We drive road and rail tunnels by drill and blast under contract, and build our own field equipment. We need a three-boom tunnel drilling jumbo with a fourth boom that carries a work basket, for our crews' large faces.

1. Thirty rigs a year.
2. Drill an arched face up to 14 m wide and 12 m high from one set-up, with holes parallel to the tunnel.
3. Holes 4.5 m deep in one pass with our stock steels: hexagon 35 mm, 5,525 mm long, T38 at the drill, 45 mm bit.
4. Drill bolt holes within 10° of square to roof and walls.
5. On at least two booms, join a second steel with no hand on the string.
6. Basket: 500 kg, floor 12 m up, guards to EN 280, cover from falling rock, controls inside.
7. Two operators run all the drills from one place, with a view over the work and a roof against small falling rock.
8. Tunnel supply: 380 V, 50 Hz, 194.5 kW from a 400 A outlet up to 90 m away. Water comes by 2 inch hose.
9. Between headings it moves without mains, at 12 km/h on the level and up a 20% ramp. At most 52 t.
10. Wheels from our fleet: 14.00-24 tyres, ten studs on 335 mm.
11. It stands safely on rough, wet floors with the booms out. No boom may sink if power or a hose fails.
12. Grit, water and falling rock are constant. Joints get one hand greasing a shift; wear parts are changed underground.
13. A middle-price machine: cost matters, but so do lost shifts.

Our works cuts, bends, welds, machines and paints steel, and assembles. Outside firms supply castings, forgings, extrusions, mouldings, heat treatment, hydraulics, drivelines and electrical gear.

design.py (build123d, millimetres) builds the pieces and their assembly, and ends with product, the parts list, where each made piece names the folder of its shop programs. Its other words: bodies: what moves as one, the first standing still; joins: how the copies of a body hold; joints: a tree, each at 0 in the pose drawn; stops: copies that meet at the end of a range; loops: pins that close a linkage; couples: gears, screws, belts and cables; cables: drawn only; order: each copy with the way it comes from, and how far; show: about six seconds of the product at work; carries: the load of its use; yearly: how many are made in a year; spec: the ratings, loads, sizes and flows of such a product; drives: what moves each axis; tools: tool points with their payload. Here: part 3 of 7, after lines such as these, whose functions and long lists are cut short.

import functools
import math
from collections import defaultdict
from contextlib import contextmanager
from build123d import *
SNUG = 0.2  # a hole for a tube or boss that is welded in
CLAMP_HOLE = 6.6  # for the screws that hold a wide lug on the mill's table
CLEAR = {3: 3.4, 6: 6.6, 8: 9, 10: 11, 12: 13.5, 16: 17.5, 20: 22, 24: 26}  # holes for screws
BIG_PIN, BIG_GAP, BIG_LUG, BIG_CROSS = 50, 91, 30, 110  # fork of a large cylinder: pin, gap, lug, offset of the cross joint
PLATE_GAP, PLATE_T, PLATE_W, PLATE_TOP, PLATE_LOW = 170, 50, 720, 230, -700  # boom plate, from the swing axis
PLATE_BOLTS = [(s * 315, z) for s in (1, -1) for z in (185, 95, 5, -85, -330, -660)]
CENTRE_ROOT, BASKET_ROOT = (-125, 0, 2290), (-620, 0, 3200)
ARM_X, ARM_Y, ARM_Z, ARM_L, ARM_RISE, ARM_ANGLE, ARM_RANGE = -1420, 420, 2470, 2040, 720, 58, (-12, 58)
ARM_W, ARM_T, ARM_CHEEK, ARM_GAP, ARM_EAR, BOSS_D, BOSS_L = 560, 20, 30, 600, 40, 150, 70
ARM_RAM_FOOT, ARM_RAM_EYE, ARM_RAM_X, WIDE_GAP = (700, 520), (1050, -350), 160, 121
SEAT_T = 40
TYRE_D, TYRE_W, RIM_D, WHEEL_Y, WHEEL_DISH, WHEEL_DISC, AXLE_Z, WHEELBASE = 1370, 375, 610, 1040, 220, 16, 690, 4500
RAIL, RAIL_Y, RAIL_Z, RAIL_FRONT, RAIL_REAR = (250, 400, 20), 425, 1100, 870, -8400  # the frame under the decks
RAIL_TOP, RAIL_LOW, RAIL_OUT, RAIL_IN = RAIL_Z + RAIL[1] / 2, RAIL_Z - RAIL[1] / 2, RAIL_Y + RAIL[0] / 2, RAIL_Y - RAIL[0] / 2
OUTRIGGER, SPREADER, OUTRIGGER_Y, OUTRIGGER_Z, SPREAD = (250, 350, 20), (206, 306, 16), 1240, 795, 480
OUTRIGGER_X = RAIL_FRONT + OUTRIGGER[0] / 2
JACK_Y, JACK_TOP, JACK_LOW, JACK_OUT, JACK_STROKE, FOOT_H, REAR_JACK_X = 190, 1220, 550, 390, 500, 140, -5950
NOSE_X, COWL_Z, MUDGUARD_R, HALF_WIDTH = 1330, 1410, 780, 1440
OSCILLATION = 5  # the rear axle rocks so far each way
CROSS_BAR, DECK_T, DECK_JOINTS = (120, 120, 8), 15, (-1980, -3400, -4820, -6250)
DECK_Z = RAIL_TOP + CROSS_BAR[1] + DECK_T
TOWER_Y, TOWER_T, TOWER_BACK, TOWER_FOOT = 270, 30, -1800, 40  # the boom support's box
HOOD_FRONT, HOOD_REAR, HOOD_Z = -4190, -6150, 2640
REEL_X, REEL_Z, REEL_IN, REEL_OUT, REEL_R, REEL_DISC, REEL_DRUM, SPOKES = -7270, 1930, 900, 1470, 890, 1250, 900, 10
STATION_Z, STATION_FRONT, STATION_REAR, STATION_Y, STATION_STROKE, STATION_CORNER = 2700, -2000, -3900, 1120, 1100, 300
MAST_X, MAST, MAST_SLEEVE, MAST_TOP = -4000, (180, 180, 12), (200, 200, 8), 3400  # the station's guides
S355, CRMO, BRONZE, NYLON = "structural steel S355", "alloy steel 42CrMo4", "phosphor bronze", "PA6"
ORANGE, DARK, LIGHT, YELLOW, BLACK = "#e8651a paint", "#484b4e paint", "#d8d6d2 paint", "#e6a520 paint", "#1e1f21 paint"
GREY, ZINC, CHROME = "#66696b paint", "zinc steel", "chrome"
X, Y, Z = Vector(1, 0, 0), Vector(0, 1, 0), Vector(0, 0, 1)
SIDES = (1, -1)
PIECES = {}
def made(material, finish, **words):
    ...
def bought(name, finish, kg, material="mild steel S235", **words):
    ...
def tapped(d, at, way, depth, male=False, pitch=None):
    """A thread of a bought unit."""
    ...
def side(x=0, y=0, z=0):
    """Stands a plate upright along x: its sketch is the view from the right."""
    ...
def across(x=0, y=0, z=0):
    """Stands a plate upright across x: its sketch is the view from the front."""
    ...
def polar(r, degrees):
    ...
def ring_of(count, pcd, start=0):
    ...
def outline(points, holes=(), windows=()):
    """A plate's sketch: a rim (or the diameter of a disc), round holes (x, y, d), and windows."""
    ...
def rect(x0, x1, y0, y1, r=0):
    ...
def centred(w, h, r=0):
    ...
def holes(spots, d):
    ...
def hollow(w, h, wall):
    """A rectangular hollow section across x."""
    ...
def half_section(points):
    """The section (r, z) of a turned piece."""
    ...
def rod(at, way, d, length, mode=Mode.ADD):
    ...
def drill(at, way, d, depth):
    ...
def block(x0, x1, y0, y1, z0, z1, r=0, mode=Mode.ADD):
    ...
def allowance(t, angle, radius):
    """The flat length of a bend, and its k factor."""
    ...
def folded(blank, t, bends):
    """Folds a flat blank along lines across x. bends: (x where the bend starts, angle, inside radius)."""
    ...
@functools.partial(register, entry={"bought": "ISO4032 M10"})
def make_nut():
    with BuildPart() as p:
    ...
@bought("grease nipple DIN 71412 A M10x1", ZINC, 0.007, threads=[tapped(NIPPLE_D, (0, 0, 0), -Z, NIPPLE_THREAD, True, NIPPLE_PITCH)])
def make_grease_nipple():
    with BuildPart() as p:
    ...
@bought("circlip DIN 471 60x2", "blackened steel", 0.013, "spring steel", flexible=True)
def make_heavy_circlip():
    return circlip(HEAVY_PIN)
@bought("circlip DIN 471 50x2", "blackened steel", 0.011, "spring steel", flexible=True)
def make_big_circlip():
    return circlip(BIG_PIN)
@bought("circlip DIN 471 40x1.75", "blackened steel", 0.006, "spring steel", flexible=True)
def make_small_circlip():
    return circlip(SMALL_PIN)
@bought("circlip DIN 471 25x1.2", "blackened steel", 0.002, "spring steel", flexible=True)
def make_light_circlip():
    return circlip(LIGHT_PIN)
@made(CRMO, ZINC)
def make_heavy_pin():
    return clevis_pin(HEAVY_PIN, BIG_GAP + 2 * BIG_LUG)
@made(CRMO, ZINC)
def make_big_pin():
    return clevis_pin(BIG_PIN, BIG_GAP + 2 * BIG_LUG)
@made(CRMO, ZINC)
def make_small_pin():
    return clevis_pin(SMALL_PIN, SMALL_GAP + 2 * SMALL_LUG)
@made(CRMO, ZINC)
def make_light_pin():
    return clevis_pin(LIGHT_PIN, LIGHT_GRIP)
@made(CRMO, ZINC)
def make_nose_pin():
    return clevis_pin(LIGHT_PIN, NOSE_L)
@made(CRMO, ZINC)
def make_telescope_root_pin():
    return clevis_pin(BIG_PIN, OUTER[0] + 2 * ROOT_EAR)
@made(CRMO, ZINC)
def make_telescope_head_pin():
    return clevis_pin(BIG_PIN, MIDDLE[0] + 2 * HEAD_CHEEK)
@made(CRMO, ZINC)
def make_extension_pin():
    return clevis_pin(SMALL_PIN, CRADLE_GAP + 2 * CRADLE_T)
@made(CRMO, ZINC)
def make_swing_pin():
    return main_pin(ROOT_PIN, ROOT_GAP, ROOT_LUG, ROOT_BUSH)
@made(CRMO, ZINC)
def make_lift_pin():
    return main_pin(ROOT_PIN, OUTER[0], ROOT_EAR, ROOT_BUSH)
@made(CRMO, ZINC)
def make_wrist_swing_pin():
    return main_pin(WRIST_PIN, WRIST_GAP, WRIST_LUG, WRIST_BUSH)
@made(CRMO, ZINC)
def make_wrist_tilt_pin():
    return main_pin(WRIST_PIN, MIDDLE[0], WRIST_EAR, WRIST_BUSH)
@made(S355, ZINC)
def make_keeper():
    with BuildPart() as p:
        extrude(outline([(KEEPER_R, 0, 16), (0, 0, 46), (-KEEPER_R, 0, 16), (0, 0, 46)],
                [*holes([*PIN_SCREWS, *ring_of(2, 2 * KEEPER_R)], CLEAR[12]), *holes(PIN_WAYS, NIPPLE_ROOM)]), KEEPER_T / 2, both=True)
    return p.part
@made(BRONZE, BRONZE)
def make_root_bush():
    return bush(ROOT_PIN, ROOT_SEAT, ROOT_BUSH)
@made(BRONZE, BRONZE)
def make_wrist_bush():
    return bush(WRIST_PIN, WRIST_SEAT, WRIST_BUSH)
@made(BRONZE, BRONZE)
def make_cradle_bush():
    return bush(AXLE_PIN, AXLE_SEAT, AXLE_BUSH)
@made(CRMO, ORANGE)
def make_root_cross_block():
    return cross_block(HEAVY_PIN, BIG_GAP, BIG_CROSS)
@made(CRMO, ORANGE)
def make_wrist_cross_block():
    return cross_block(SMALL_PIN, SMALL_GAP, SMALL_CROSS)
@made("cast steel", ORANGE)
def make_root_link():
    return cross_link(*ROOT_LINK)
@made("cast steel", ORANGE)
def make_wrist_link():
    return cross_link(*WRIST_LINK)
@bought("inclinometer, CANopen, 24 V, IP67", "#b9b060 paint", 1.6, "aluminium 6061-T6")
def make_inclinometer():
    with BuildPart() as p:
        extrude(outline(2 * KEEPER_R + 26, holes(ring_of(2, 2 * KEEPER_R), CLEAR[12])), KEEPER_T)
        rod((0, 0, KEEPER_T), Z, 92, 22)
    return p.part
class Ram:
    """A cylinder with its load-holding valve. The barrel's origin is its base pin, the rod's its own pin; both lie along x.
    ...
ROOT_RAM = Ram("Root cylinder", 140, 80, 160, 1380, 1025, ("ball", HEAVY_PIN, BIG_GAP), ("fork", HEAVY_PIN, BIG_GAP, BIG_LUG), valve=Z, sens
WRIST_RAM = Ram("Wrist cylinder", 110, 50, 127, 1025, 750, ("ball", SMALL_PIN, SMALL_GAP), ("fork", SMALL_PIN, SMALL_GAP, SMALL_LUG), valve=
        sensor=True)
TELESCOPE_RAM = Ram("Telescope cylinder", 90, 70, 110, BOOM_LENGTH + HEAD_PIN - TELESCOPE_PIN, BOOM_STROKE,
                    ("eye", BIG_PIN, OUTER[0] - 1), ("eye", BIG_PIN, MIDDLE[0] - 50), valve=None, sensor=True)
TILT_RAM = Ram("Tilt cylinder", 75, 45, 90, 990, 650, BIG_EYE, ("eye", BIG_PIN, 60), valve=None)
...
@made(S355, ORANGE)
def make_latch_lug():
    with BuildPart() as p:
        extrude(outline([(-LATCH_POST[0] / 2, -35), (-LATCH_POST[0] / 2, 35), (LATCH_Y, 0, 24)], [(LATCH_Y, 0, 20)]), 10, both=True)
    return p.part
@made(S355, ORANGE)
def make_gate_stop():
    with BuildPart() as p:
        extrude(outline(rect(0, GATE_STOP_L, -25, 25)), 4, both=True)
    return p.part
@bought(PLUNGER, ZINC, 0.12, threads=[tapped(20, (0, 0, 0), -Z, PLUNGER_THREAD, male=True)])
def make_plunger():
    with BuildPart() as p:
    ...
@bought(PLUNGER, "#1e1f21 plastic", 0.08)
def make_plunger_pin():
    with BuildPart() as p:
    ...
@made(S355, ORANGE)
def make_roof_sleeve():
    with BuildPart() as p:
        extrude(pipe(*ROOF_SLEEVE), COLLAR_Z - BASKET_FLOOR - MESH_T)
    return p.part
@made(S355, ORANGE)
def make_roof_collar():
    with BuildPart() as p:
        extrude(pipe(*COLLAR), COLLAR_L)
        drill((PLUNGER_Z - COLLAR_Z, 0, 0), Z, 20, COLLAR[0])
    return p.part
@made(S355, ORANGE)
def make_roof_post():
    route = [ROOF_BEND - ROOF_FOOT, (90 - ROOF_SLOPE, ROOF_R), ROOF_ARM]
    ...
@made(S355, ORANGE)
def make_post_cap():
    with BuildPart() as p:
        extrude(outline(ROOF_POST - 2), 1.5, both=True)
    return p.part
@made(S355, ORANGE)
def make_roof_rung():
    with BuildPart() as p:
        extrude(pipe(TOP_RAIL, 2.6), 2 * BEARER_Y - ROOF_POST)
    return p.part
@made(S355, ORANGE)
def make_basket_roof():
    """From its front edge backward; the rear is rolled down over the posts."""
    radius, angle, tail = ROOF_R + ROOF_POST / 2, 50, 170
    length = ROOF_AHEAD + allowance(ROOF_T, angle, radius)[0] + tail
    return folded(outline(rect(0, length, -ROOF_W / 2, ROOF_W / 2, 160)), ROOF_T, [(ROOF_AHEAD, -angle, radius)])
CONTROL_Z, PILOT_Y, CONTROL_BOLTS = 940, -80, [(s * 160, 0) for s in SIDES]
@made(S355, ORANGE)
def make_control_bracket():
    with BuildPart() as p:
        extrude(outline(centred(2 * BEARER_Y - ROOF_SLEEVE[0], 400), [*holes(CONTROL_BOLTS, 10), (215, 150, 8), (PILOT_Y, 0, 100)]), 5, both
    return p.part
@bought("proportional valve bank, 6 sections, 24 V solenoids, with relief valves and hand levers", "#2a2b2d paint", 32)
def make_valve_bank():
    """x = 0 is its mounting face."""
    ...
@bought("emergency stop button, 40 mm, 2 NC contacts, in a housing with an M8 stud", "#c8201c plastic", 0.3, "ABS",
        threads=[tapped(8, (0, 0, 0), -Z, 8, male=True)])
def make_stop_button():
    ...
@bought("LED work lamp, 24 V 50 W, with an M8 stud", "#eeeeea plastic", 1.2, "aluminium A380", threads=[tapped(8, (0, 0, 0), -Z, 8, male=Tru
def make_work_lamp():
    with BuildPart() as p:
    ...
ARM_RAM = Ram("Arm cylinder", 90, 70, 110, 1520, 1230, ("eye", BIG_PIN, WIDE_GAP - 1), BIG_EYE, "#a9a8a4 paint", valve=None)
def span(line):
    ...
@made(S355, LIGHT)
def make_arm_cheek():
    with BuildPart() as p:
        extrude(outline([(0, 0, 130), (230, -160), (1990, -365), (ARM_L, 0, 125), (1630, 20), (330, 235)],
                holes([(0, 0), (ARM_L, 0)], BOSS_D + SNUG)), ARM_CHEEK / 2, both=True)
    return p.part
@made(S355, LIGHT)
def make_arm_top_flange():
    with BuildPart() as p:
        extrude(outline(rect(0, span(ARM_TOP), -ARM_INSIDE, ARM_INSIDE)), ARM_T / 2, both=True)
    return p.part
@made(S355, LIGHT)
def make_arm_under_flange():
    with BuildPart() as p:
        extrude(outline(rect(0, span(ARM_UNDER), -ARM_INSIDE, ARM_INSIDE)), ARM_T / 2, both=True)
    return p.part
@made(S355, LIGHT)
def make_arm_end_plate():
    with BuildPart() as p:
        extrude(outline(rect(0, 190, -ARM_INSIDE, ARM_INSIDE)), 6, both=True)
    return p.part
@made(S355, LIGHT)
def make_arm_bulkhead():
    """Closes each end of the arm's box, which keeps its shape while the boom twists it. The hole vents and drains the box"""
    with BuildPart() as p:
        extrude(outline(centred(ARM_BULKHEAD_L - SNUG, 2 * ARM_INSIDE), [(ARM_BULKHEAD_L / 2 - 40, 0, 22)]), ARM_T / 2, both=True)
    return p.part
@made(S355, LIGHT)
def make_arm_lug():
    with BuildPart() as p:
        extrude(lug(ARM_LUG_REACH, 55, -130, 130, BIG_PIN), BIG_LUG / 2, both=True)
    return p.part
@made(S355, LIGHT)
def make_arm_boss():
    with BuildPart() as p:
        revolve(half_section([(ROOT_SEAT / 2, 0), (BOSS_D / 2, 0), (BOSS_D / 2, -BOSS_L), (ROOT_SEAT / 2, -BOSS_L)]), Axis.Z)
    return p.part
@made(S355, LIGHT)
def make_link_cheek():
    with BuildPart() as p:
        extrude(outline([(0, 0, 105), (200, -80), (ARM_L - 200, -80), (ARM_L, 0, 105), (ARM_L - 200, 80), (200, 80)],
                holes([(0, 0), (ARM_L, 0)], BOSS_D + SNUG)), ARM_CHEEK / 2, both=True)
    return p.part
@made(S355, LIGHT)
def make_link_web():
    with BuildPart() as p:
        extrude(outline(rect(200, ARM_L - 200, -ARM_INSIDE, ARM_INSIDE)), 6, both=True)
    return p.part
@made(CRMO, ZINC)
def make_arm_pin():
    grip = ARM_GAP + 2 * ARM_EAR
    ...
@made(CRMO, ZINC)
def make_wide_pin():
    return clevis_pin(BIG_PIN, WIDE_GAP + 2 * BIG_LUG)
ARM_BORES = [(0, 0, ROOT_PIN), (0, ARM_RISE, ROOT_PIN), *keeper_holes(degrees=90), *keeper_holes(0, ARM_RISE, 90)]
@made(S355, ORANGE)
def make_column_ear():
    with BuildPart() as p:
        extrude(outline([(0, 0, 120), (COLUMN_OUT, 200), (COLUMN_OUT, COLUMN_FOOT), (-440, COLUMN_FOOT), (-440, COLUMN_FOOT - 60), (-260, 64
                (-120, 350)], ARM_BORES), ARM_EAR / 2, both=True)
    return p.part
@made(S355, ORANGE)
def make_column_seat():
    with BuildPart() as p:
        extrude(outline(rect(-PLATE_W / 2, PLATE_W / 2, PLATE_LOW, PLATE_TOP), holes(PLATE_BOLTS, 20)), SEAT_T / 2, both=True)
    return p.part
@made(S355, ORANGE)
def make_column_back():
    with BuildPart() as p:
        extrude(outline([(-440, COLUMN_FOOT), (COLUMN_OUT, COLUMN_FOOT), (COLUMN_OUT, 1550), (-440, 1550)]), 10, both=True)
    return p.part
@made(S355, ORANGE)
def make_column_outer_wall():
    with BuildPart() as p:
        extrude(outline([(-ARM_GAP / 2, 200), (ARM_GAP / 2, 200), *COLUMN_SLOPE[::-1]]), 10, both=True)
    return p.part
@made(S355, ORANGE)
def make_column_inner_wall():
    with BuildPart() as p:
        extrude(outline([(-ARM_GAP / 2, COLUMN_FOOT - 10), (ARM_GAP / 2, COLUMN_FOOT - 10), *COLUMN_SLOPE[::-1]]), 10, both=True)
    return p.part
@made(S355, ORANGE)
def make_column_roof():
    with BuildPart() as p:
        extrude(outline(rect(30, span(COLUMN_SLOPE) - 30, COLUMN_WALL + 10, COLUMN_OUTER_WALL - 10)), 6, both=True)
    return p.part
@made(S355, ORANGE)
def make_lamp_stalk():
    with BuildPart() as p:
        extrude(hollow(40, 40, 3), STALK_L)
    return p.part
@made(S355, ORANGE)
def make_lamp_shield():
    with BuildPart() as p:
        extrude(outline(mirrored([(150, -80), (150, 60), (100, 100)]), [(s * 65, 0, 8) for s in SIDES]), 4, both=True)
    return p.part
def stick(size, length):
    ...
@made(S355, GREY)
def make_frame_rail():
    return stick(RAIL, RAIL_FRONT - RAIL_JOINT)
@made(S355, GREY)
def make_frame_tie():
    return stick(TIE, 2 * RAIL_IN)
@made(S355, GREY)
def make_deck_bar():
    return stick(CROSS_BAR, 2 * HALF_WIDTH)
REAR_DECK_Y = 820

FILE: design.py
@made(S355, GREY)
def make_rear_deck_bar():
    return stick(CROSS_BAR, HALF_WIDTH + REAR_DECK_Y)


AXLE_BOLTS = [(a * 210, s * 70) for a in SIDES for s in SIDES]
AXLE_SEAT_T = 30


@made(S355, GREY)
def make_axle_seat():
    with BuildPart() as p:
        extrude(outline(centred(520, 220), holes(AXLE_BOLTS, 24)), AXLE_SEAT_T / 2, both=True)
    return p.part


GEARBOX_X, GEARBOX_BOLTS = -2500, [(a * 150, s * 235) for a in SIDES for s in SIDES]


@made(S355, GREY)
def make_gearbox_seat():
    with BuildPart() as p:
        extrude(outline(centred(420, 2 * RAIL_IN + 120), holes(GEARBOX_BOLTS, 20), [centred(300, 340, 40)]), AXLE_SEAT_T / 2, both=True)
    return p.part


@made(S355, GREY)
def make_station_ram_seat():
    with BuildPart() as p:
        extrude(outline(centred(220, 2 * RAIL_IN), [(0, 0, 24)]), 20, both=True)
    return p.part


BULKHEAD_T, SPREAD_Z = 40, 50


@made(S355, GREY)
def make_outrigger_tube():
    with BuildPart() as p:
        extrude(hollow(*OUTRIGGER), OUTRIGGER_Y - BULKHEAD_T / 2)
        for s in SIDES:
            drill((22, s * 15, OUTRIGGER[1] / 2), -Z, 22, OUTRIGGER[2])
    return p.part


@made(S355, GREY)
def make_outrigger_bulkhead():
    with BuildPart() as p:
        extrude(outline(centred(OUTRIGGER[0] + 30, OUTRIGGER[1] + 30, 30), [(0, s * SPREAD_Z, 20) for s in SIDES]), BULKHEAD_T / 2, both=True)
    return p.part


@made(S355, GREY)
def make_outrigger_collar():
    with BuildPart() as p:
        extrude(collar(OUTRIGGER), 10, both=True)
    return p.part


# The nose's facets meet along their inner edges: those of its front plate, and those of its cheeks (x, y, lowest z, highest z)
NOSE_FACE, NOSE_CORNER, FACET_T = (NOSE_X, 460, 830, 1120), (NOSE_X - 100, RAIL_OUT, 640, 1180), 12
NOSE_Y, NOSE_LAMPS, LAMP_Z = RAIL_OUT + 20, (-375, -125, 125, 375), 925
BROW, CHIN = ([(x, z[k]) for x, _, *z in (NOSE_FACE, NOSE_CORNER)] for k in (1, 0))
CORNER, WING = [NOSE_FACE[:2], NOSE_CORNER[:2]], [(NOSE_CORNER[0], NOSE_Y), (OUTRIGGER_X + OUTRIGGER[0] / 2, 900)]


@made(S355, GREY)
def make_nose_cheek():
    x, _, low, high = NOSE_CORNER
    window = [(x + OUTRIGGER_X, z + OUTRIGGER_Z, r) for x, z, r in centred(OUTRIGGER[0] + SNUG, OUTRIGGER[1] + SNUG, 2 * OUTRIGGER[2])]
    with BuildPart() as p:
        extrude(outline([(250, RAIL_LOW + 20), (800, 560), (x - 40, 560), (x, low), (x, high), (x - 110, 1340), (x - 260, COWL_Z + 10),
                (RAIL_FRONT - 30, COWL_Z + 10), (740, 1240), (740, 1040), (250, 1040)], windows=[window]), 10, both=True)
    return p.part


@made(S355, GREY)
def make_nose_plate():
    _, y, low, high = NOSE_FACE
    with BuildPart() as p:
        extrude(outline(rect(-y, y, low, high), [(NOSE_LAMPS[3], LAMP_Z + 110, 24)]), 10, both=True)
    return p.part


@made(S355, BLACK)
def make_lamp_bar():
    with BuildPart() as p:
        extrude(outline(centred(2 * NOSE_FACE[1], 170, 30), [(y, 0, 8) for y in NOSE_LAMPS]), 5, both=True)
    return p.part


def facet(points):
    with BuildPart() as p:
        extrude(outline(points), FACET_T / 2, both=True)
    return p.part


def sloping_facet(line, *beyond):
    """x runs from the front plate's edge past the cheeks' corners, to the points beyond."""
    near, far, x = NOSE_FACE[1], NOSE_CORNER[1], span(line)
    return facet([(0, near), (0, -near), (x, -far), *[(x + more, *rest) for more, *rest in beyond], (x, far)])


@made(S355, GREY)
def make_nose_brow():
    return sloping_facet(BROW, (130, -RAIL_OUT), (220, -150), (220, 150), (130, RAIL_OUT))


@made(S355, GREY)
def make_nose_chin():
    return sloping_facet(CHIN, (85, -RAIL_OUT), (85, -400), (1000, 0, -970), (85, 400), (85, RAIL_OUT))


@made(S355, GREY)
def make_nose_corner():
    return facet([(0, NOSE_FACE[2]), (span(CORNER), NOSE_CORNER[2]), (span(CORNER), NOSE_CORNER[3]), (0, NOSE_FACE[3])])


@made(S355, GREY)
def make_nose_wing():
    return facet([(0, NOSE_CORNER[2]), (span(WING), 630), (span(WING), 1110), (span(WING) - 35, 1110), (span(WING) - 100, 1000),
                  (0, NOSE_CORNER[3])])


@made(S355, GREY)
def make_nose_rib():
    """Stands on the brow's middle."""
    return facet([(10, 0), (320, 0), (110, 75)])


COWL_REAR, COWL_L = -280, 1130


@made(S355, GREY)
def make_cowl():
    """Covers the hoses between the mudguards; x runs forward to its lip."""
    end = COWL_L + allowance(6, 20, 60)[0] + 130
    blank = outline([(0, -RAIL_OUT), (end - 90, -RAIL_OUT), (end, -RAIL_OUT + 150), (end, RAIL_OUT - 150), (end - 90, RAIL_OUT), (0, RAIL_OUT)])
    return folded(blank, 6, [(COWL_L, -20, 60)])


@made(S355, GREY)
def make_arm_ram_lug():
    y, z = ARM_RAM_FOOT
    with BuildPart() as p:
        extrude(outline([(RAIL_OUT, RAIL_LOW - 150), (y, z, 65), (y + 40, RAIL_LOW), (RAIL_OUT + 40, RAIL_TOP - 30), (RAIL_OUT, RAIL_TOP - 30)],
                [(y, z, BIG_PIN), *holes([(y - 20, z + 130), (y - 60, z + 420)], CLAMP_HOLE)]), BIG_LUG / 2, both=True)
    return p.part


@made(S355, "#8b8e90 paint")
def make_mudguard():
    return folded(outline(rect(0, allowance(5, 120, MUDGUARD_R)[0], 0, HALF_WIDTH + 35 - RAIL_OUT)), 5, [(0, -120, MUDGUARD_R)])


@made(S355, GREY)
def make_mudguard_wall():
    rise = RAIL_TOP - AXLE_Z - 100
    with BuildPart() as p:
        extrude(outline(2 * MUDGUARD_R) & outline(rect(-MUDGUARD_R, MUDGUARD_R, rise, 2 * MUDGUARD_R)), 5, both=True)
    return p.part


SKIRT_T, SKIRT_FRONT, SKIRT_LOW = 12, -850, 520
ARCH_FRONT, ARCH_REAR = [(-4080, DECK_Z), (-3660, SKIRT_LOW)], [(-5300, 550), (-5190, DECK_Z)]  # the slanted sides of the rear wheel's arch
RUNG, STILE_T, LADDER_W, LADDER_X, LADDER_D = (60, 30, 3), 10, 560, -2700, 120  # the lower ladder is let into the left skirt
LADDER_BAY = (LADDER_X - LADDER_W - 1.5 * STILE_T, LADDER_X + STILE_T / 2)


def skirt(rear, front):
    with BuildPart() as p:
        extrude(outline([*rear, (front, SKIRT_LOW), (front, DECK_Z)]), SKIRT_T / 2, both=True)
    return p.part


@made(S355, GREY)
def make_front_skirt():
    return skirt(ARCH_FRONT, SKIRT_FRONT)


@made(S355, GREY)
def make_ladder_skirt():
    return skirt([(LADDER_BAY[1], DECK_Z), (LADDER_BAY[1], SKIRT_LOW)], SKIRT_FRONT)


@made(S355, GREY)
def make_arch_skirt():
    return skirt(ARCH_FRONT, LADDER_BAY[0])


@made(S355, GREY)
def make_skirt_wall():
    with BuildPart() as p:
        extrude(outline(rect(RAIL_OUT, HALF_WIDTH, SKIRT_LOW, DECK_Z)), SKIRT_T / 2, both=True)
    return p.part


FUEL_TANK, FILLER_DROP = [(-6790, -1130)], 100  # under the deck


def rear_skirt(dip):
    filler = [] if dip else [(FUEL_TANK[0][0], DECK_Z - DECK_T - FILLER_DROP, 160)]
    top = [(DECK_JOINTS[3] - 70, DECK_Z), (REEL_X, REEL_Z, -960), (RAIL_REAR + 330, 1185), (RAIL_REAR, 1185)] if dip else [(RAIL_REAR, DECK_Z)]
    return outline([(RAIL_REAR, 950), (-6550, 460), (-5780, 460), (-5700, 550), *ARCH_REAR, *top], filler,
            [rect(-6500, -6300, 560, 680, 20)])


@made(S355, GREY)
def make_reel_skirt():
    with BuildPart() as p:
        extrude(rear_skirt(True), SKIRT_T / 2, both=True)
    return p.part


@made(S355, GREY)
def make_rear_skirt():
    with BuildPart() as p:
        extrude(rear_skirt(False), SKIRT_T / 2, both=True)
    return p.part


@made(S355, GREY)
def make_rear_bumper():
    with BuildPart() as p:
        extrude(outline(rect(-HALF_WIDTH - SKIRT_T, HALF_WIDTH + SKIRT_T, RAIL_LOW, 1185)), 25, both=True)
    return p.part


# Two oil tanks between the wheels hold 650 l each
TANK_T, TANK_R, TANK_L, TANK_W, TANK_H, TANK_X, TANK_TOP = 4, 8, 1200, 740, 760, -2120, RAIL_TOP - 20
TANK_PORTS, PORT_Z, PORT_D = (800, 1150), 815, 50  # in each end: two suction lines behind, balance line and return ahead
COOLER_FEET, COOLER_PAD = [(a * 110, s * 60) for a in SIDES for s in SIDES], 15


@made(S355, DARK)
def make_tank_shell():
    leg, floor, bend = TANK_H - TANK_R - TANK_T, TANK_W - 2 * (TANK_R + TANK_T), allowance(TANK_T, 90, TANK_R)[0]
    return folded(outline(rect(0, 2 * leg + 2 * bend + floor, 0, TANK_L)), TANK_T, [(leg, 90, TANK_R), (leg + bend + floor, 90, TANK_R)])


@made(S355, DARK)
def make_tank_end():
    with BuildPart() as p:
        extrude(outline(rect(0, TANK_W, -TANK_H, 0), [(y - RAIL_OUT, PORT_Z - TANK_TOP, PORT_D) for y in TANK_PORTS]), TANK_T / 2, both=True)
    return p.part


@made(S355, DARK)
def make_tank_lid():
    with BuildPart() as p:
        extrude(outline(rect(-TANK_L - TANK_T, TANK_T, 0, TANK_W), [(-TANK_L / 2, TANK_W / 2, 80)]), TANK_T / 2, both=True)
    return p.part


@bought("filler neck to weld on, with breather cap and dipstick", BLACK, 1.5)
def make_tank_filler():
    with BuildPart() as p:
        rod((0, 0, 0), Z, 90, 70)
        rod((0, 0, 70), Z, 120, 50)
        drill((0, 0, 0), Z, 80, 70)
    return p.part


@made(S355, DARK)
def make_cooler_pad():
    with BuildPart() as p:
        extrude(outline(centred(270, 170, 15), [(0, 0, PORT_D), *holes(COOLER_FEET, 10)]), COOLER_PAD / 2, both=True)
    return p.part


@bought("return filter, 400 l/min, with water-cooled oil cooler, 60 kW", "#3a3d40 paint", 38)
def make_oil_cooler():
    """x = 0 is its flange, with an O-ring round the outlet; the flushing water passes through it."""
    with BuildPart() as p:
        extrude(across() * outline(centred(260, 160, 15), holes(COOLER_FEET, CLEAR[10])), 12)
        rod((0, 0, 0), X, 90, 130)
        rod((130, 0, -115), Z, 170, 420)
        drill((0, 0, 0), X, PORT_D, 40)
    return p.part


# Units on the decks: x, y of each one's middle, and its bolts from there
def feet(length, width):
    return [(a * length / 2, s * width / 2) for a in SIDES for s in SIDES]


def bolted(places, pattern):
    return [(x + dx, y + dy) for x, y in places for dx, dy in pattern]


POWER_PACKS, PACK_FEET = [(-4720, y) for y in (-1115, -350, 350)], feet(350, 590)
COMPRESSOR, COMPRESSOR_FEET = [(-4620, 1100)], feet(600, 520)
WATER_PUMP, PUMP_FEET = [(-5620, 1050)], feet(500, 380)
ENGINE, ENGINE_FEET, STACK = [(-7200, -170)], feet(900, 900), (40, 330)
CABINET, CABINET_FEET = [(-6950, -1150)], feet(1280, 400)
WATER_REEL, WATER_REEL_FEET = [(-8030, -1130)], feet(560, 400)
BATTERIES, BATTERY_FEET = [(-8130, 640), (-6620, 640)], [(-240, 0), (240, 0)]
ISOLATOR, ISOLATOR_FEET = [(-7700, 620)], [(-85, 0), (85, 0)]
FUEL_TANK_FEET, UNIT_FOOT, COVER_FOOT = feet(760, 520), 22, 12
HOOD_BOLTS = [(x, s * 900) for x in (HOOD_FRONT + 40, HOOD_REAR - 40) for s in SIDES]

COVER_X, COVER_Y, COVER_Z = (-6300, -8350), (-770, 430), 2500
COVER_BOLTS = [(x, y) for x in (-6700, -7700) for y in (COVER_Y[0] - 40, COVER_Y[1] + 40)]
DECK_HOLES = [*holes([*bolted(POWER_PACKS[1:], PACK_FEET), *bolted(WATER_PUMP, PUMP_FEET),
        *bolted(ENGINE, ENGINE_FEET),
                      *bolted(CABINET, CABINET_FEET), *bolted(WATER_REEL, WATER_REEL_FEET), *bolted(BATTERIES, BATTERY_FEET), *bolted(ISOLATOR,
                              ISOLATOR_FEET),
                      *bolted(FUEL_TANK, FUEL_TANK_FEET), *HOOD_BOLTS, *COVER_BOLTS], 12),
              (-7020, 620, 70), (-6460, 150, 130), (-8030, -840, 90), (-7860, -855, 60), (-7000, -640, 70)]  # ways for the hoses of cable reel, travel motor, water reel and fuel


def deck(front, rear, left=HALF_WIDTH, more=(), windows=(), notches=()):
    """notches (x from, x to, y) are open toward the side that y lies on."""
    face = outline(rect(rear, front, -HALF_WIDTH, left), [*more, *[hole for hole in DECK_HOLES if rear < hole[0] < front]], windows)
    for x0, x1, y in notches:
        face = (face - outline(rect(x0, x1, *sorted((y, 2 * y))))).face()
    return face


# A box over each rear wheel lets the axle rock; a power pack and the compressor stand on them
WHEEL_BOX_X, WHEEL_BOX_Y, WHEEL_BOX_Z = (-4960, -4215), 795, 1565
WHEEL_BOX_ENDS = (WHEEL_BOX_X[1] - FACET_T / 2, WHEEL_BOX_X[0] + FACET_T / 2)


def level(at):
    """What a unit stands on: a wheel box or the deck."""
    return WHEEL_BOX_Z if at in (POWER_PACKS[0], *COMPRESSOR) else DECK_Z


@made(S355, DARK)
def make_wheel_box_top():
    """Tapped for either unit."""
    spots = [(x, abs(y)) for x, y in (*bolted(POWER_PACKS[:1], PACK_FEET), *bolted(COMPRESSOR, COMPRESSOR_FEET))]
    with BuildPart() as p:
        extrude(outline(rect(*WHEEL_BOX_X, WHEEL_BOX_Y, HALF_WIDTH), holes(spots, 12)), DECK_T / 2, both=True)
    return p.part


@made(S355, DARK)
def make_wheel_box_side():
    return facet(rect(*WHEEL_BOX_X, DECK_Z, WHEEL_BOX_Z - DECK_T))


@made(S355, DARK)
def make_wheel_box_end():
    return facet(rect(WHEEL_BOX_Y + FACET_T, HALF_WIDTH, DECK_Z, WHEEL_BOX_Z - DECK_T))


@made(S355, DARK)
def make_front_deck():
    with BuildPart() as p:
        extrude(deck(*DECK_JOINTS[:2], more=[(STATION_FRONT - 400, 0, 80),
                *[(TANK_X - TANK_L / 2, s * (RAIL_OUT + TANK_W / 2), 160) for s in SIDES]],
                notches=[(*LADDER_BAY, HALF_WIDTH + SKIRT_T - LADDER_D)]), DECK_T / 2, both=True)
    return p.part


@made(S355, DARK)
def make_mast_deck():
    masts = [[(x + MAST_X, y + s * RAIL_Y, r) for x, y, r in centred(MAST[0] + 40, MAST[1] + 40, 30)] for s in SIDES]
    suction = [rect(-3920, -3600, s * 960 - 240, s * 960 + 240, 50) for s in SIDES]
    wheels = [(DECK_JOINTS[2], WHEEL_BOX_X[1] - FACET_T, s * (WHEEL_BOX_Y + FACET_T)) for s in SIDES]
    with BuildPart() as p:
        extrude(deck(*DECK_JOINTS[1:3], more=[(MAST_X, 0, 140)], windows=masts + suction, notches=wheels), DECK_T / 2, both=True)
    return p.part


@made(S355, DARK)
def make_pump_deck():
    with BuildPart() as p:
        extrude(deck(*DECK_JOINTS[2:], windows=[rect(-6100, -5900, -150, 150, 50)]), DECK_T / 2, both=True)
    return p.part


REAR_JOINT = -7320


@made(S355, DARK)
def make_engine_deck():
    with BuildPart() as p:
        extrude(deck(DECK_JOINTS[3], REAR_JOINT, REAR_DECK_Y), DECK_T / 2, both=True)
    return p.part


@made(S355, DARK)
def make_tail_deck():
    with BuildPart() as p:
        extrude(deck(REAR_JOINT, RAIL_REAR, REAR_DECK_Y), DECK_T / 2, both=True)
    return p.part


@made(S355, DARK)
def make_station_mast():
    return stick(MAST, MAST_TOP - RAIL_TOP)


# ---------------------------------------------------------------- boom support

CENTRE_SEAT, BASKET_SEAT = (root[0] - PLATE_GAP - PLATE_T - SEAT_T for root in (CENTRE_ROOT, BASKET_ROOT))  # x of their backs
TOWER_BANK = (-1480, 1680)  # the valves that position the centre boom
TOWER_BASE, TOWER_STEP, TOWER_TOP = RAIL_TOP + TOWER_FOOT, BASKET_ROOT[2] + PLATE_LOW - 40, BASKET_ROOT[2] + PLATE_TOP


@made(S355, DARK)
def make_tower_foot():
    with BuildPart() as p:
        extrude(outline(rect(TOWER_BACK - 60, CENTRE_SEAT + 60, 30 - RAIL_OUT, RAIL_OUT - 30), windows=[rect(-1500, -700, -150, 150, 100)]),
                TOWER_FOOT / 2, both=True)
    return p.part


@made(S355, DARK)
def make_tower_wall():
    with BuildPart() as p:
        extrude(outline([(TOWER_BACK, TOWER_BASE), (CENTRE_SEAT, TOWER_BASE), (CENTRE_SEAT, TOWER_STEP), (BASKET_SEAT, TOWER_STEP),
                (BASKET_SEAT, TOWER_TOP), (TOWER_BACK, TOWER_TOP - 80)], holes(bolted([TOWER_BANK], CONTROL_BOLTS), 10),
                [rect(-1150, -750, 1600, 2150, 150)]), TOWER_T / 2, both=True)
    return p.part


@made(S355, DARK)
def make_tower_back():
    with BuildPart() as p:
        extrude(outline(rect(TOWER_T - TOWER_Y, TOWER_Y - TOWER_T, TOWER_BASE, TOWER_TOP - 100), windows=[rect(-130, 130, 1600, 2150, 100)]), 10,
                both=True)
    return p.part


@made(S355, DARK)
def make_tower_shelf():
    with BuildPart() as p:
        extrude(outline(centred(440, 2 * (TOWER_Y - TOWER_T))), 10, both=True)
    return p.part


@made(S355, DARK)
def make_tower_seat():
    with BuildPart() as p:
        extrude(outline(rect(-PLATE_W / 2, PLATE_W / 2, PLATE_LOW, PLATE_TOP), holes(PLATE_BOLTS, 20), [rect(-110, 110, -600, -300, 60)]), SEAT_T / 2,
                both=True)
    return p.part


@made(S355, DARK)
def make_tower_ear():
    inner = TOWER_Y - ARM_Y
    with BuildPart() as p:
        extrude(outline([(inner, -260), (0, 0, 120), (0, ARM_RISE, 110), (inner, ARM_RISE + 130)], ARM_BORES), ARM_EAR / 2, both=True)
    return p.part


VALVE_WALL_X, VALVE_BANKS = DECK_JOINTS[0] + 6, [(y, z) for y in (520, 950) for z in (1750, 2250)]


@made(S355, BLACK)
def make_valve_wall():
    with BuildPart() as p:
        extrude(outline(rect(TOWER_Y, 1200, RAIL_TOP, 2560), holes(bolted(VALVE_BANKS, CONTROL_BOLTS), 10), [rect(580, 870, 1440, 1600, 30)]), 6,
                both=True)
    return p.part


# ---------------------------------------------------------------- jacks

JACK_RAM = Ram("Jack cylinder", 125, 100, 160, JACK_TOP - JACK_OUT - FOOT_H, JACK_STROKE, ("stud", 24), ("stud", 24), "#55595c paint", valve=None)
SPREAD_RAM = Ram("Spread cylinder", 50, 32, 62, OUTRIGGER_Y - BULKHEAD_T / 2, SPREAD, ("stud", 20), ("stud", 16), valve=None)
JACK_W, JACK_FLANGE, JACK_FLANGE_T, JACK_REACH = 230, 380, 30, 290
JACK_BOLTS = [(s * 158, z) for s in SIDES for z in (JACK_LOW + 50, JACK_LOW + 130, JACK_TOP - 250, JACK_TOP - 30)]


@made(S355, "#8b8e90 paint")
def make_spreader_beam():
    return stick(SPREADER, OUTRIGGER_Y - 60)


def jack_flange(bolt, ram):
    return outline(rect(-JACK_FLANGE / 2, JACK_FLANGE / 2, JACK_LOW, JACK_TOP + 30, 25),
            [*holes(JACK_BOLTS, bolt), *[(0, OUTRIGGER_Z + s * SPREAD_Z, ram) for s in SIDES]])


@made(S355, ORANGE)
def make_jack_flange():
    with BuildPart() as p:
        extrude(jack_flange(20, CLEAR[16]), JACK_FLANGE_T / 2, both=True)
    return p.part


@made(S355, ORANGE)
def make_jack_back():
    with BuildPart() as p:
        extrude(jack_flange(CLEAR[20], 44), 10, both=True)
    return p.part


@made(S355, ORANGE)
def make_jack_guard():
    with BuildPart() as p:
        extrude(outline([(20, JACK_LOW + 20), (JACK_REACH, JACK_LOW + 20), (JACK_REACH, JACK_LOW + 55), (170, JACK_LOW + 95, -40),
                (170, JACK_TOP - 70, -40), (JACK_REACH, JACK_TOP - 30), (JACK_REACH, JACK_TOP), (20, JACK_TOP)]), 7.5, both=True)
    return p.part


@made(S355, ORANGE)
def make_jack_top():
    with BuildPart() as p:
        extrude(outline(rect(20, JACK_REACH + 10, -JACK_W / 2, JACK_W / 2), [(JACK_Y, 0, 24)]), 15, both=True)
    return p.part


@made(S355, ORANGE)
def make_jack_collar():
    with BuildPart() as p:
        extrude(outline(rect(20, JACK_REACH + 10, -JACK_W / 2, JACK_W / 2), [(JACK_Y, 0, JACK_RAM.outside + 1)]), 10, both=True)
    return p.part


FOOT_PLATE = 30


@made(S355, "#8b8e90 paint")
def make_jack_foot():
    with BuildPart() as p:
        extrude(outline(340, [(0, 0, 90)]), FOOT_PLATE / 2, both=True)
    return p.part


@made(S355, "#8b8e90 paint")
def make_jack_foot_hub():
    with BuildPart() as p:
        revolve(half_section([(13, FOOT_PLATE), (135, FOOT_PLATE), (135, FOOT_PLATE + 12), (95, FOOT_PLATE + 45), (95, FOOT_H - 10), (85, FOOT_H),
                (13, FOOT_H)]), Axis.Z)
    return p.part


# ---------------------------------------------------------------- running gear, bought

WHEEL_BOLTS = ring_of(10, 335)
TREADS = 22


@bought("wheel with 14.00-24 mining tyre", "black rubber", 290, "rubber NR")
def make_wheel():
    """The tyre's middle is at z = 0, the disc toward -z."""
    r, w, rim_r = TYRE_D / 2, TYRE_W / 2, RIM_D / 2
    with BuildPart() as p:
        revolve(Plane.XZ * outline([(140.5, -WHEEL_DISH), (215, -WHEEL_DISH), (rim_r - 12, -130), (rim_r - 12, -150), (rim_r + 30, -150),
                (500, 60 - w, 60), (r - 70, 90 - w, 70),
                                    (r - 70, w - 90, 70), (500, w - 60, 60), (rim_r + 30, 150), (rim_r - 12, 150), (rim_r - 12, -105), (208,
                                            WHEEL_DISC - WHEEL_DISH), (140.5, WHEEL_DISC - WHEEL_DISH)]), Axis.Z)
        for s in SIDES:
            with Locations(Location((0, 0, s * 115), (0, 0, s * 90 / TREADS))), PolarLocations(r, TREADS):
                Box(90, 52, 190, rotation=(s * 20, 0, 0), mode=Mode.SUBTRACT)
        with Locations(*[(x, y, WHEEL_DISC / 2 - WHEEL_DISH) for x, y in WHEEL_BOLTS]):
            Cylinder(CLEAR[20] / 2, WHEEL_DISC, mode=Mode.SUBTRACT)
    return p.part


FRONT_AXLE = "rigid drive axle with planetary gearbox 20:1 and wet brakes, 35 t"
REAR_AXLE = "steering drive axle on trunnions, with planetary gearbox 20:1, wet brakes and steering cylinder, 20 t"
AXLE_RATIO, AXLE_PAD, PINION_X, KINGPIN_Y, STEER_ARM, STEER_Z = 20, RAIL_LOW - AXLE_SEAT_T - AXLE_Z, 400, 800, 330, -120
SHAFT_BOLTS = ring_of(4, 150, 45)
FRONT_FLANGE = WHEEL_Y - WHEEL_DISC


def axle_housing(reach):
    """An axle's beam and bowl; its pinion points to +x."""
    rod((0, -reach, 0), Y, 250, 2 * reach)
    Sphere(205, rotation=(90, 0, 0))
    rod((0, 0, 0), X, 200, PINION_X - 60)
    drill((0, -reach, 0), Y, 90.2, 2 * reach)
    drill((0, -40.1, 0), Y, 200.2, 80.2)
    drill((0, 0, 0), X, 70.2, PINION_X)
    drill((199.9, 0, 0), X, 110.2, 40.2)


def half_shafts(reach):
    rod((0, -reach, 0), Y, 90, 2 * reach)
    rod((0, -40, 0), Y, 200, 80)


def hub(flange, s):
    """A wheel flange and the cap over the planet gears, on side s."""
    rod((0, s * (flange - 45), 0), Y * s, 390, 45)
    rod((0, s * flange, 0), Y * s, 280, 230)
    for x, z in WHEEL_BOLTS:
        drill((x, s * flange, z), Y * -s, 20, 40)


def hub_threads(flange, s):
    return [tapped(20, (x, s * flange, z), Y * -s, 40) for x, z in WHEEL_BOLTS]


@bought(FRONT_AXLE, DARK, 1150, "ductile iron")
def make_front_axle():
    with BuildPart() as p:
        for s in SIDES:
            rod((0, s * 680, 0), Y * s, 420, 240)
            extrude(Pos(0, s * RAIL_Y, AXLE_PAD - 35) * outline(centred(500, 210, 20), holes(AXLE_BOLTS, CLEAR[24])), 35)
            block(-110, 110, s * RAIL_Y - 90, s * RAIL_Y + 90, 0, AXLE_PAD - 35)
        axle_housing(FRONT_FLANGE - 46)
    return p.part


@bought(FRONT_AXLE, DARK, 400, threads=[thread for s in SIDES for thread in hub_threads(FRONT_FLANGE, s)])
def make_front_hubs():
    with BuildPart() as p:
        half_shafts(FRONT_FLANGE - 45)
        for s in SIDES:
            hub(FRONT_FLANGE, s)
    return p.part


def pinion():
    with BuildPart() as p:
        rod((100.5, 0, 0), X, 70, PINION_X - 120)
        rod((200, 0, 0), X, 110, 40)
        extrude(across(PINION_X - 25) * outline(190, holes(SHAFT_BOLTS, 16)), 25)
    return p.part


PINION_THREADS = [tapped(16, (PINION_X, y, z), -X, 25) for y, z in SHAFT_BOLTS]


@bought(FRONT_AXLE, DARK, 16, threads=PINION_THREADS)
def make_front_pinion():
    return pinion()


@bought(REAR_AXLE, DARK, 16, threads=PINION_THREADS)
def make_rear_pinion():
    return pinion()


STEER_FOOT = (STEER_ARM, -150, STEER_Z - 75)


def upright_pin(x, y, z):
    """A pin with two collars, for an eye 50 high at z."""
    rod((x, y, z - 25.1), Z, 40, 50.2)
    for s in SIDES:
        rod((x, y, z + s * 25.1), Z * s, 66, 20)


TRUNNION_X, TRUNNION_T, AXLE_STOP_Y = 240, 60, 500


@bought(REAR_AXLE, DARK, 75, "ductile iron")
def make_trunnion_bracket():
    """One ahead of the rear axle and one behind it; the axle rocks in them about its pinion."""
    low = AXLE_PAD - 35
    with BuildPart() as p:
        extrude(across(TRUNNION_X) * outline([(0, 0, 135), (300, low), (300, AXLE_PAD), (-300, AXLE_PAD), (-300, low)], [(0, 0, 200.2)]), TRUNNION_T, dir=X)
        for s in SIDES:
            block(170, TRUNNION_X + TRUNNION_T, s * (RAIL_Y - 15) - 120, s * (RAIL_Y - 15) + 120, low, AXLE_PAD)
            for x, y in AXLE_BOLTS[:2]:
                drill((x, s * RAIL_Y + y, low), Z, CLEAR[24], 35)
    return p.part


@bought(REAR_AXLE, DARK, 560, "ductile iron")
def make_rear_axle():
    rock = math.radians(OSCILLATION)
    with BuildPart() as p:
        rod((0, 0, 0), -X, 200, TRUNNION_X + TRUNNION_T)
        for s in SIDES:
            rod((s * 150, 0, 0), X * s, 240, TRUNNION_X - 150.2)
            block(-60, 60, *sorted((s * AXLE_STOP_Y, s * (AXLE_STOP_Y - 80))), 0, (AXLE_PAD - AXLE_STOP_Y * math.sin(rock)) / math.cos(rock))  # stop
            for u in SIDES:
                extrude(Pos(0, s * KINGPIN_Y, u * 150) * outline([(0, 0, 70), (-90 * s, -s * 230), (90 * s, -s * 230)], [(0, 0, 70.2)]), 25,
                        both=True)
            block(-90, 90, s * (KINGPIN_Y - 210) - 30, s * (KINGPIN_Y - 210) + 30, -175, 175)
        x, y, z = STEER_FOOT
        block(0, x + 30, y - 35, y + 35, z + 45.1, z + 85)
        upright_pin(x, y, z)
        axle_housing(KINGPIN_Y - 180)
    return p.part


@bought(REAR_AXLE, DARK, 95)
def make_rear_half_shafts():
    with BuildPart() as p:
        half_shafts(KINGPIN_Y - 150)
        rod((0, -KINGPIN_Y, 0), Y, 50, 2 * KINGPIN_Y)
        with Locations((0, KINGPIN_Y, 0), (0, -KINGPIN_Y, 0)):
            Sphere(45, rotation=(90, 0, 0))
    return p.part


REAR_FLANGE = WHEEL_Y - KINGPIN_Y


@bought(REAR_AXLE, DARK, 110, "ductile iron")
def make_steering_knuckle():
    """The wheel lies toward +y; it has a steering arm both ahead and behind."""
    with BuildPart() as p:
        rod((0, 90, 0), Y, 330, REAR_FLANGE - 46 - 90)
        for u in SIDES:
            extrude(Pos(0, 0, u * 99.9) * outline([(0, 0, 65), (90, 100), (-90, 100)]), 25, both=True)
            rod((0, 0, u * 124.9), Z * u, 70, 50)
            extrude(Pos(0, 0, STEER_Z - 30) * outline([(u * 60, 92), (u * STEER_ARM, 0, 34), (u * 60, 160)][::u]), 40, dir=Z)
            upright_pin(u * STEER_ARM, 0, STEER_FOOT[2])
        drill((0, 80, 0), Y, 70.2, REAR_FLANGE)
        drill((0, 119.9, 0), Y, 130.2, 40.2)
    return p.part


@bought(REAR_AXLE, DARK, 135, threads=hub_threads(REAR_FLANGE, 1))
def make_rear_hub():
    with BuildPart() as p:
        rod((0, 45.5, 0), Y, 70, REAR_FLANGE - 90)
        rod((0, 120, 0), Y, 130, 40)
        hub(REAR_FLANGE, 1)
    return p.part


@bought(REAR_AXLE, DARK, 30)
def make_tie_rod():
    with BuildPart() as p:
        extrude(outline([(0, 0, 38), (60, -22), (2 * KINGPIN_Y - 60, -22), (2 * KINGPIN_Y, 0, 38), (2 * KINGPIN_Y - 60, 22), (60, 22)],
                holes([(0, 0), (2 * KINGPIN_Y, 0)], 40.1)), 25, both=True)
    return p.part


STEER_RAM = Ram("Steering cylinder", 70, 40, 86, 760, 380, ("eye", 40.1, 50), ("eye", 40.1, 50), valve=None)

for part_of_axle in (STEER_RAM.barrel, STEER_RAM.rod):
    PIECES[part_of_axle.title]["bought"] = REAR_AXLE

GEARBOX = "two-speed transfer gearbox with hydrostatic travel motor, 160 kW, 4,400 Nm in low gear, and parking brake"
GEARBOX_HALF = 260


@bought(GEARBOX, DARK, 380, "ductile iron")
def make_gearbox():
    with BuildPart() as p:
        rod((-190, 0, 0), X, 280, 380)
        block(-130, 130, -150, 150, 0, 480, 30)
        rod((0, 0, 480), Z, 240, 100)
        extrude(Pos(0, 0, AXLE_PAD - 25) * outline(centred(380, 540, 20), holes(GEARBOX_BOLTS, CLEAR[20])), 25)
        drill((-190, 0, 0), X, 80.2, 380)
        drill((-40.1, 0, 0), X, 180.2, 80.2)
    return p.part


@bought(GEARBOX, DARK, 42, threads=[tapped(16, (s * GEARBOX_HALF, y, z), X * -s, 25) for s in SIDES for y, z in SHAFT_BOLTS])
def make_gearbox_shaft():
    with BuildPart() as p:
        rod((-GEARBOX_HALF, 0, 0), X, 80, 2 * GEARBOX_HALF)
        rod((-40, 0, 0), X, 180, 80)
        for s in SIDES:
            extrude(across(s * (GEARBOX_HALF - 12.5)) * outline(190, holes(SHAFT_BOLTS, 16)), 12.5, both=True)
    return p.part


def cardan_shaft(length):
    with BuildPart() as p:
        rod((0, 0, 0), X, 90, length)
        for x, way in ((0, X), (length, -X)):
            extrude(across(x) * outline(190, holes(SHAFT_BOLTS, CLEAR[16])), 15, dir=way)
            rod(X * x + way * 90, way, 115, 110)
    return p.part


FRONT_SHAFT, REAR_SHAFT = -GEARBOX_X - GEARBOX_HALF - PINION_X, WHEELBASE + GEARBOX_X - GEARBOX_HALF - PINION_X


@bought(f"cardan shaft, 6 kNm, {FRONT_SHAFT} long", BLACK, 52)
def make_front_cardan_shaft():
    return cardan_shaft(FRONT_SHAFT)


@bought(f"cardan shaft, 6 kNm, {REAR_SHAFT} long", BLACK, 44)
def make_rear_cardan_shaft():
    return cardan_shaft(REAR_SHAFT)


# ---------------------------------------------------------------- power units on the deck (bought)

def base_plate(pattern):
    """A unit's foot, with its bolt holes."""
    length, width = (2 * max(abs(p[k]) for p in pattern) + 60 for k in (0, 1))
    extrude(outline(centred(length, max(width, 290), 15), holes(pattern, CLEAR[12])), UNIT_FOOT)


@bought("power pack: 55 kW motor, 380 V, frame 250M, with percussion, rotation and positioning pumps", "#2f5f8f paint", 640, "cast iron")
def make_power_pack():
    with BuildPart() as p:
        base_plate(PACK_FEET)
        block(-170, 170, -190, 190, 20, 140)
        extrude(across(-330, 0, 300) * outline([polar(245 if k % 4 < 2 else 225, k * 7.5) for k in range(48)]), 600, dir=X)  # ribbed stator
        rod((270, 0, 300), X, 470, 210)  # fan cowl
        rod((-360, 0, 300), X, 550, 30)  # flange
        rod((-360, 0, 300), -X, 380, 260)  # bell housing
        block(-900, -620, -120, 120, 170, 430, 30)  # piston pumps
        block(-1130, -900, -95, 95, 200, 400, 30)
        rod((-1130, 0, 300), -X, 130, 150)
        block(-130, 130, -120, 120, 500, 680, 20)  # terminal box
    return p.part


@bought("screw compressor with oiler, 11 kW, 380 V, 1.97 m3/min at 8 bar", "#3a3d40 paint", 230)
def make_compressor():
    with BuildPart() as p:
        base_plate(COMPRESSOR_FEET)
        rod((-330, -90, 170), X, 300, 660)
        rod((100, 140, 20), Z, 200, 620)
        block(-250, -20, 40, 210, 20, 420, 20)
    return p.part


@bought("flushing water pump with 11 kW motor, 380 V, 300 l/min at 15 bar, 2 inch inlet", "#2f5f8f paint", 170, "cast iron")
def make_water_pump():
    with BuildPart() as p:
        base_plate(PUMP_FEET)
        block(-200, 200, -90, 90, 20, 90)
        rod((-400, 0, 200), X, 290, 470)
        rod((70, 0, 200), X, 190, 380)
        rod((380, 0, 200), Z, 80, 190)
    return p.part


@bought("diesel engine, 6 cylinders, 162 kW, with radiator, alternator, hydrostatic pump and auxiliary pump", "#3a3d40 paint", 1250, "cast iron")
def make_engine():
    with BuildPart() as p:
        for s in SIDES:
            extrude(Pos(s * 450, 0) * outline(centred(120, 980, 15), [(0, u * 450, CLEAR[12]) for u in SIDES]), UNIT_FOOT)
        block(-550, 550, -230, 230, 20, 620, 40)  # crankcase
        block(-520, 520, -150, 150, 620, 880, 40)  # head and rocker cover
        rod((550, 0, 300), X, 480, 110)  # flywheel housing
        block(660, 880, -130, 130, 170, 430, 30)  # pump
        rod((-400, 240, 640), X, 130, 800)  # manifold
        rod((-100, 330, 720), X, 240, 220)  # turbocharger
        rod((STACK[0], STACK[1], 720), Z, 110, 400)  # exhaust
        rod((-450, -270, 760), X, 300, 600)  # air filter
        rod((-550, 0, 480), -X, 600, 330)  # fan shroud
        block(-1060, -880, -480, 480, 60, 980, 15)  # radiator and oil cooler
    return p.part


@bought("battery, 12 V 180 Ah, in its clamp tray", BLACK, 48, "PP")
def make_battery():
    with BuildPart() as p:
        extrude(outline(centred(530, 230, 10), holes(BATTERY_FEET, CLEAR[12])), UNIT_FOOT)
        block(-210, 210, -108, 108, 20, 235, 10)
        for s in SIDES:
            rod((170, s * 60, 235), Z, 18, 20)
    return p.part


@bought("battery isolator, 24 V, with fuses 400 A and 60 A", "#c8201c plastic", 1.5, "PA6")
def make_battery_isolator():
    with BuildPart() as p:
        extrude(outline(centred(210, 110, 10), holes(ISOLATOR_FEET, CLEAR[12])), UNIT_FOOT)
        block(-62, 62, -50, 50, 20, 110, 10)
        block(-8, 8, -40, 40, 110, 145, 4)
    return p.part


@bought("fuel tank, 145 l, with filler, breather and gauge", DARK, 45)
def make_fuel_tank():
    """Hangs from its flange at z = 0."""
    with BuildPart() as p:
        extrude(outline(centred(820, 580, 20), holes(FUEL_TANK_FEET, CLEAR[12])), -COVER_FOOT)
        block(-350, 350, -220, 220, -480, -COVER_FOOT, 40)
        rod((0, -200, -FILLER_DROP), -Y, 100, 100)
    return p.part


WATER_REEL_UNIT, WATER_REEL_Z = "water hose reel with 2 inch hose, swivel and hydraulic motor, 300 Nm", 400


@bought(WATER_REEL_UNIT, YELLOW, 90)
def make_water_reel_stand():
    with BuildPart() as p:
        base_plate(WATER_REEL_FEET)
        for s in SIDES:
            extrude(side(0, s * 160.5) * outline([(-150, 20), (150, 20), (0, WATER_REEL_Z, 60)]), 15, dir=Y * s)
        rod((0, 170, WATER_REEL_Z), Y, 110, 100)  # motor and swivel
        drill((0, -180, WATER_REEL_Z), Y, 60.2, 420)
    return p.part


@bought(WATER_REEL_UNIT, YELLOW, 170)
def make_water_reel_drum():
    with BuildPart() as p:
        rod((0, -175, 0), Y, 60, 410)
        rod((0, -150, 0), Y, 560, 300)
        for s in SIDES:
            rod((0, s * 150, 0), Y * s, 680, 10)
    return p.part


# ---------------------------------------------------------------- electric cabinet

CAB_W, CAB_D, CAB_H, CAB_T, CAB_R, CAB_LIP, CAB_FLOOR = 1200, 500, 1000, 3, 6, 60, 12
BOARD_L, BOARD_W, BOARD_T, BOARD_INSET, STANDOFF = 160, 100, 2.4, 5, 12
BOARD_HOLES = feet(BOARD_L - 2 * BOARD_INSET, BOARD_W - 2 * BOARD_INSET)
SUPPLY_TERMINAL, STOP_TERMINAL, CAN_TERMINAL = (-74, 30), (-74, -20), (74, 23)
VALVE_TERMINALS = [((k - 5.5) * 11.4, -44) for k in range(12)]
BOARDS = [*[(x, 880) for x in range(-400, 401, 200)], *[(x, 720) for x in range(300, -301, -200)]]  # one for each valve bank on the carrier
STARTERS, STARTER_FEET = [(x, 470) for x in (-270, 30, 330)], [(0, -110), (0, 110)]
SMALL_STARTERS, SMALL_STARTER_FEET = [(535, 470), (535, 700)], [(0, -80), (0, 80)]
STOP_RELAY = [(435, 720)]
BREAKER, BREAKER_FEET = [(-510, 520)], [(0, -165), (0, 165)]
SWITCHGEAR_BOLTS = [*bolted(STARTERS, STARTER_FEET), *bolted(SMALL_STARTERS + STOP_RELAY, SMALL_STARTER_FEET), *bolted(BREAKER, BREAKER_FEET)]
PANEL_T, PANEL_Y, BATTEN_T, DOOR_T, DOOR_BUTTON = 6, 200, 10, 4, 800
DOOR_BOLTS = [(s * (CAB_W / 2 - 35), z) for s in SIDES for z in (150, 850)]
TRANSFORMER, TRANSFORMER_FEET, EARTH_SCREW = [(0, -60)], [(-190, 0), (190, 0)], (-420, -60)
MAINS_D, MAINS_ENTRY, ENTRY_W, ENTRY_H, ENTRY_Z = 58, (BREAKER[0][0], 120), 180, 200, 680
# The leads that leave by the side: y, z, diameter
MOTOR_LEADS, SMALL_LEADS = [(y, 620, 32) for y in (-50, 0, 50)], [(y, 668, 18) for y in (-60, -30)]
VALVE_LEADS, STATION_LEADS, BATTERY_LEAD = [(y, 705, 11) for y in range(-72, 73, 18)], [(y, 740, 10) for y in (-30, -10, 10)], (45, 742, 14)


@made(S355, LIGHT)
def make_cabinet_floor():
    with BuildPart() as p:
        extrude(outline(centred(CAB_W + 150, CAB_D + 20, 10), [*holes(CABINET_FEET, CLEAR[12]), *holes(bolted(TRANSFORMER, TRANSFORMER_FEET), 10),
                (*EARTH_SCREW, 8)]), CAB_FLOOR / 2, both=True)
    return p.part


@made(S355, LIGHT)
def make_cabinet_shell():
    """Lip, side, back, side and lip, folded from one sheet."""
    corner, bend = CAB_R + CAB_T, allowance(CAB_T, 90, CAB_R)[0]
    legs = [CAB_LIP - corner, CAB_D - 2 * corner, CAB_W - 2 * corner, CAB_D - 2 * corner, CAB_LIP - corner]
    starts = [sum(legs[:k + 1]) + k * bend for k in range(5)]
    inset = DOOR_BOLTS[0][0] - CAB_W / 2 + CAB_LIP
    screws = [(inset if x > 0 else starts[4] - inset, z, CLEAR[6]) for x, z in DOOR_BOLTS]
    entry = [(x + starts[1] - legs[1] / 2, y + CAB_H - ENTRY_Z, r) for x, y, r in centred(ENTRY_W, ENTRY_H, 30)]
    return folded(outline(rect(0, starts[4], 0, CAB_H), screws, [entry]), CAB_T, [(x, 90, CAB_R) for x in starts[:4]])


@made(S355, LIGHT)
def make_door_batten():
    """Takes the door's screws, behind the lip."""
    with BuildPart() as p:
        extrude(outline(rect(-20, 20, 100, 900), [(0, z, 6) for _, z in DOOR_BOLTS[:2]]), BATTEN_T / 2, both=True)
    return p.part


@made(S355, LIGHT)
def make_cabinet_top():
    with BuildPart() as p:
        extrude(outline(centred(CAB_W + 20, CAB_D + 20, 10), [(*MAINS_ENTRY, 80)]), CAB_T / 2, both=True)
    return p.part


@bought("cable grommet with clamp band, for 58 mm cable", "black rubber", 0.2, "rubber EPDM")
def make_mains_grommet():
    with BuildPart() as p:
        revolve(half_section([(MAINS_D / 2, -10), (40, -10), (40, 0), (50, 0), (50, 8), (36, 16), (36, 40), (MAINS_D / 2, 40)]), Axis.Z)
    return p.part


@bought("cable entry grommet, 18 ways, IP54", "black rubber", 0.7, "rubber EPDM")
def make_entry_grommet():
    ways = [(y, z - ENTRY_Z, d) for y, z, d in [*MOTOR_LEADS, *SMALL_LEADS, *VALVE_LEADS, *STATION_LEADS, BATTERY_LEAD]]
    with BuildPart() as p:
        extrude(outline(centred(ENTRY_W + 20, ENTRY_H + 20, 40), ways), 8)
        extrude(outline(centred(ENTRY_W, ENTRY_H, 30), ways), -10)
    return p.part


@made(S355, LIGHT)
def make_cabinet_panel():
    with BuildPart() as p:
        extrude(outline(rect(CAB_T - CAB_W / 2, CAB_W / 2 - CAB_T, 330, 960), [*holes(bolted(BOARDS, BOARD_HOLES), 3), *holes(SWITCHGEAR_BOLTS, 6)]),
                PANEL_T / 2, both=True)
    return p.part


@made(S355, LIGHT)
def make_cabinet_door():
    with BuildPart() as p:
        extrude(outline(rect(-CAB_W / 2, CAB_W / 2, 0.5, CAB_H - 0.5, 10), [*holes(DOOR_BOLTS, CLEAR[6]), (0, DOOR_BUTTON, 14)]), DOOR_T / 2,
                both=True)
    return p.part


@made(S355, LIGHT)
def make_button_pad():
    with BuildPart() as p:
        extrude(outline(centred(80, 80, 8), [(0, 0, 8)]), 4, both=True)
    return p.part


@made("FR4", "green plastic")
def make_valve_board():
    """Drives the twelve solenoids of one valve bank from the CAN bus."""
    with BuildPart() as p:
        extrude(outline(centred(BOARD_L, BOARD_W), holes(BOARD_HOLES, 3.2)), BOARD_T)
    return p.part


@bought("hexagon spacer M3 x 12, male and female", "brass C360", 0.002, "brass C360",
        threads=[tapped(3, (0, 0, 0), -Z, 5, male=True), tapped(3, (0, 0, STANDOFF), -Z, 8)])
def make_board_spacer():
    with BuildPart() as p:
        extrude(outline(ring_of(6, 6.35)), STANDOFF)
        rod((0, 0, 0), -Z, 3, 5)
        drill((0, 0, STANDOFF), -Z, 3, 8)
    return p.part


@bought("star-delta starter, 55 kW, 380 V, 24 V coils, with fuses and overload relay", "#8a8d90 plastic", 7, "PA6")
def make_motor_starter():
    with BuildPart() as p:
        extrude(outline(centred(280, 250, 8), holes(STARTER_FEET, CLEAR[6])), 6)
        for x in (-92, 0, 92):
            block(x - 42, x + 42, -80, 80, 6, 140, 5)
    return p.part


def narrow_module():
    with BuildPart() as p:
        extrude(outline(centred(90, 180, 8), holes(SMALL_STARTER_FEET, CLEAR[6])), 6)
        block(-40, 40, -60, 60, 6, 100, 5)
    return p.part


@bought("direct-on-line starter, 11 kW, 380 V, 24 V coil, with motor circuit breaker", "#8a8d90 plastic", 1.6, "PA6")
def make_small_starter():
    return narrow_module()


@bought("emergency stop relay, 24 V, 10 contacts of 6 A", "#e2b324 plastic", 0.9, "PA6")
def make_stop_relay():
    return narrow_module()
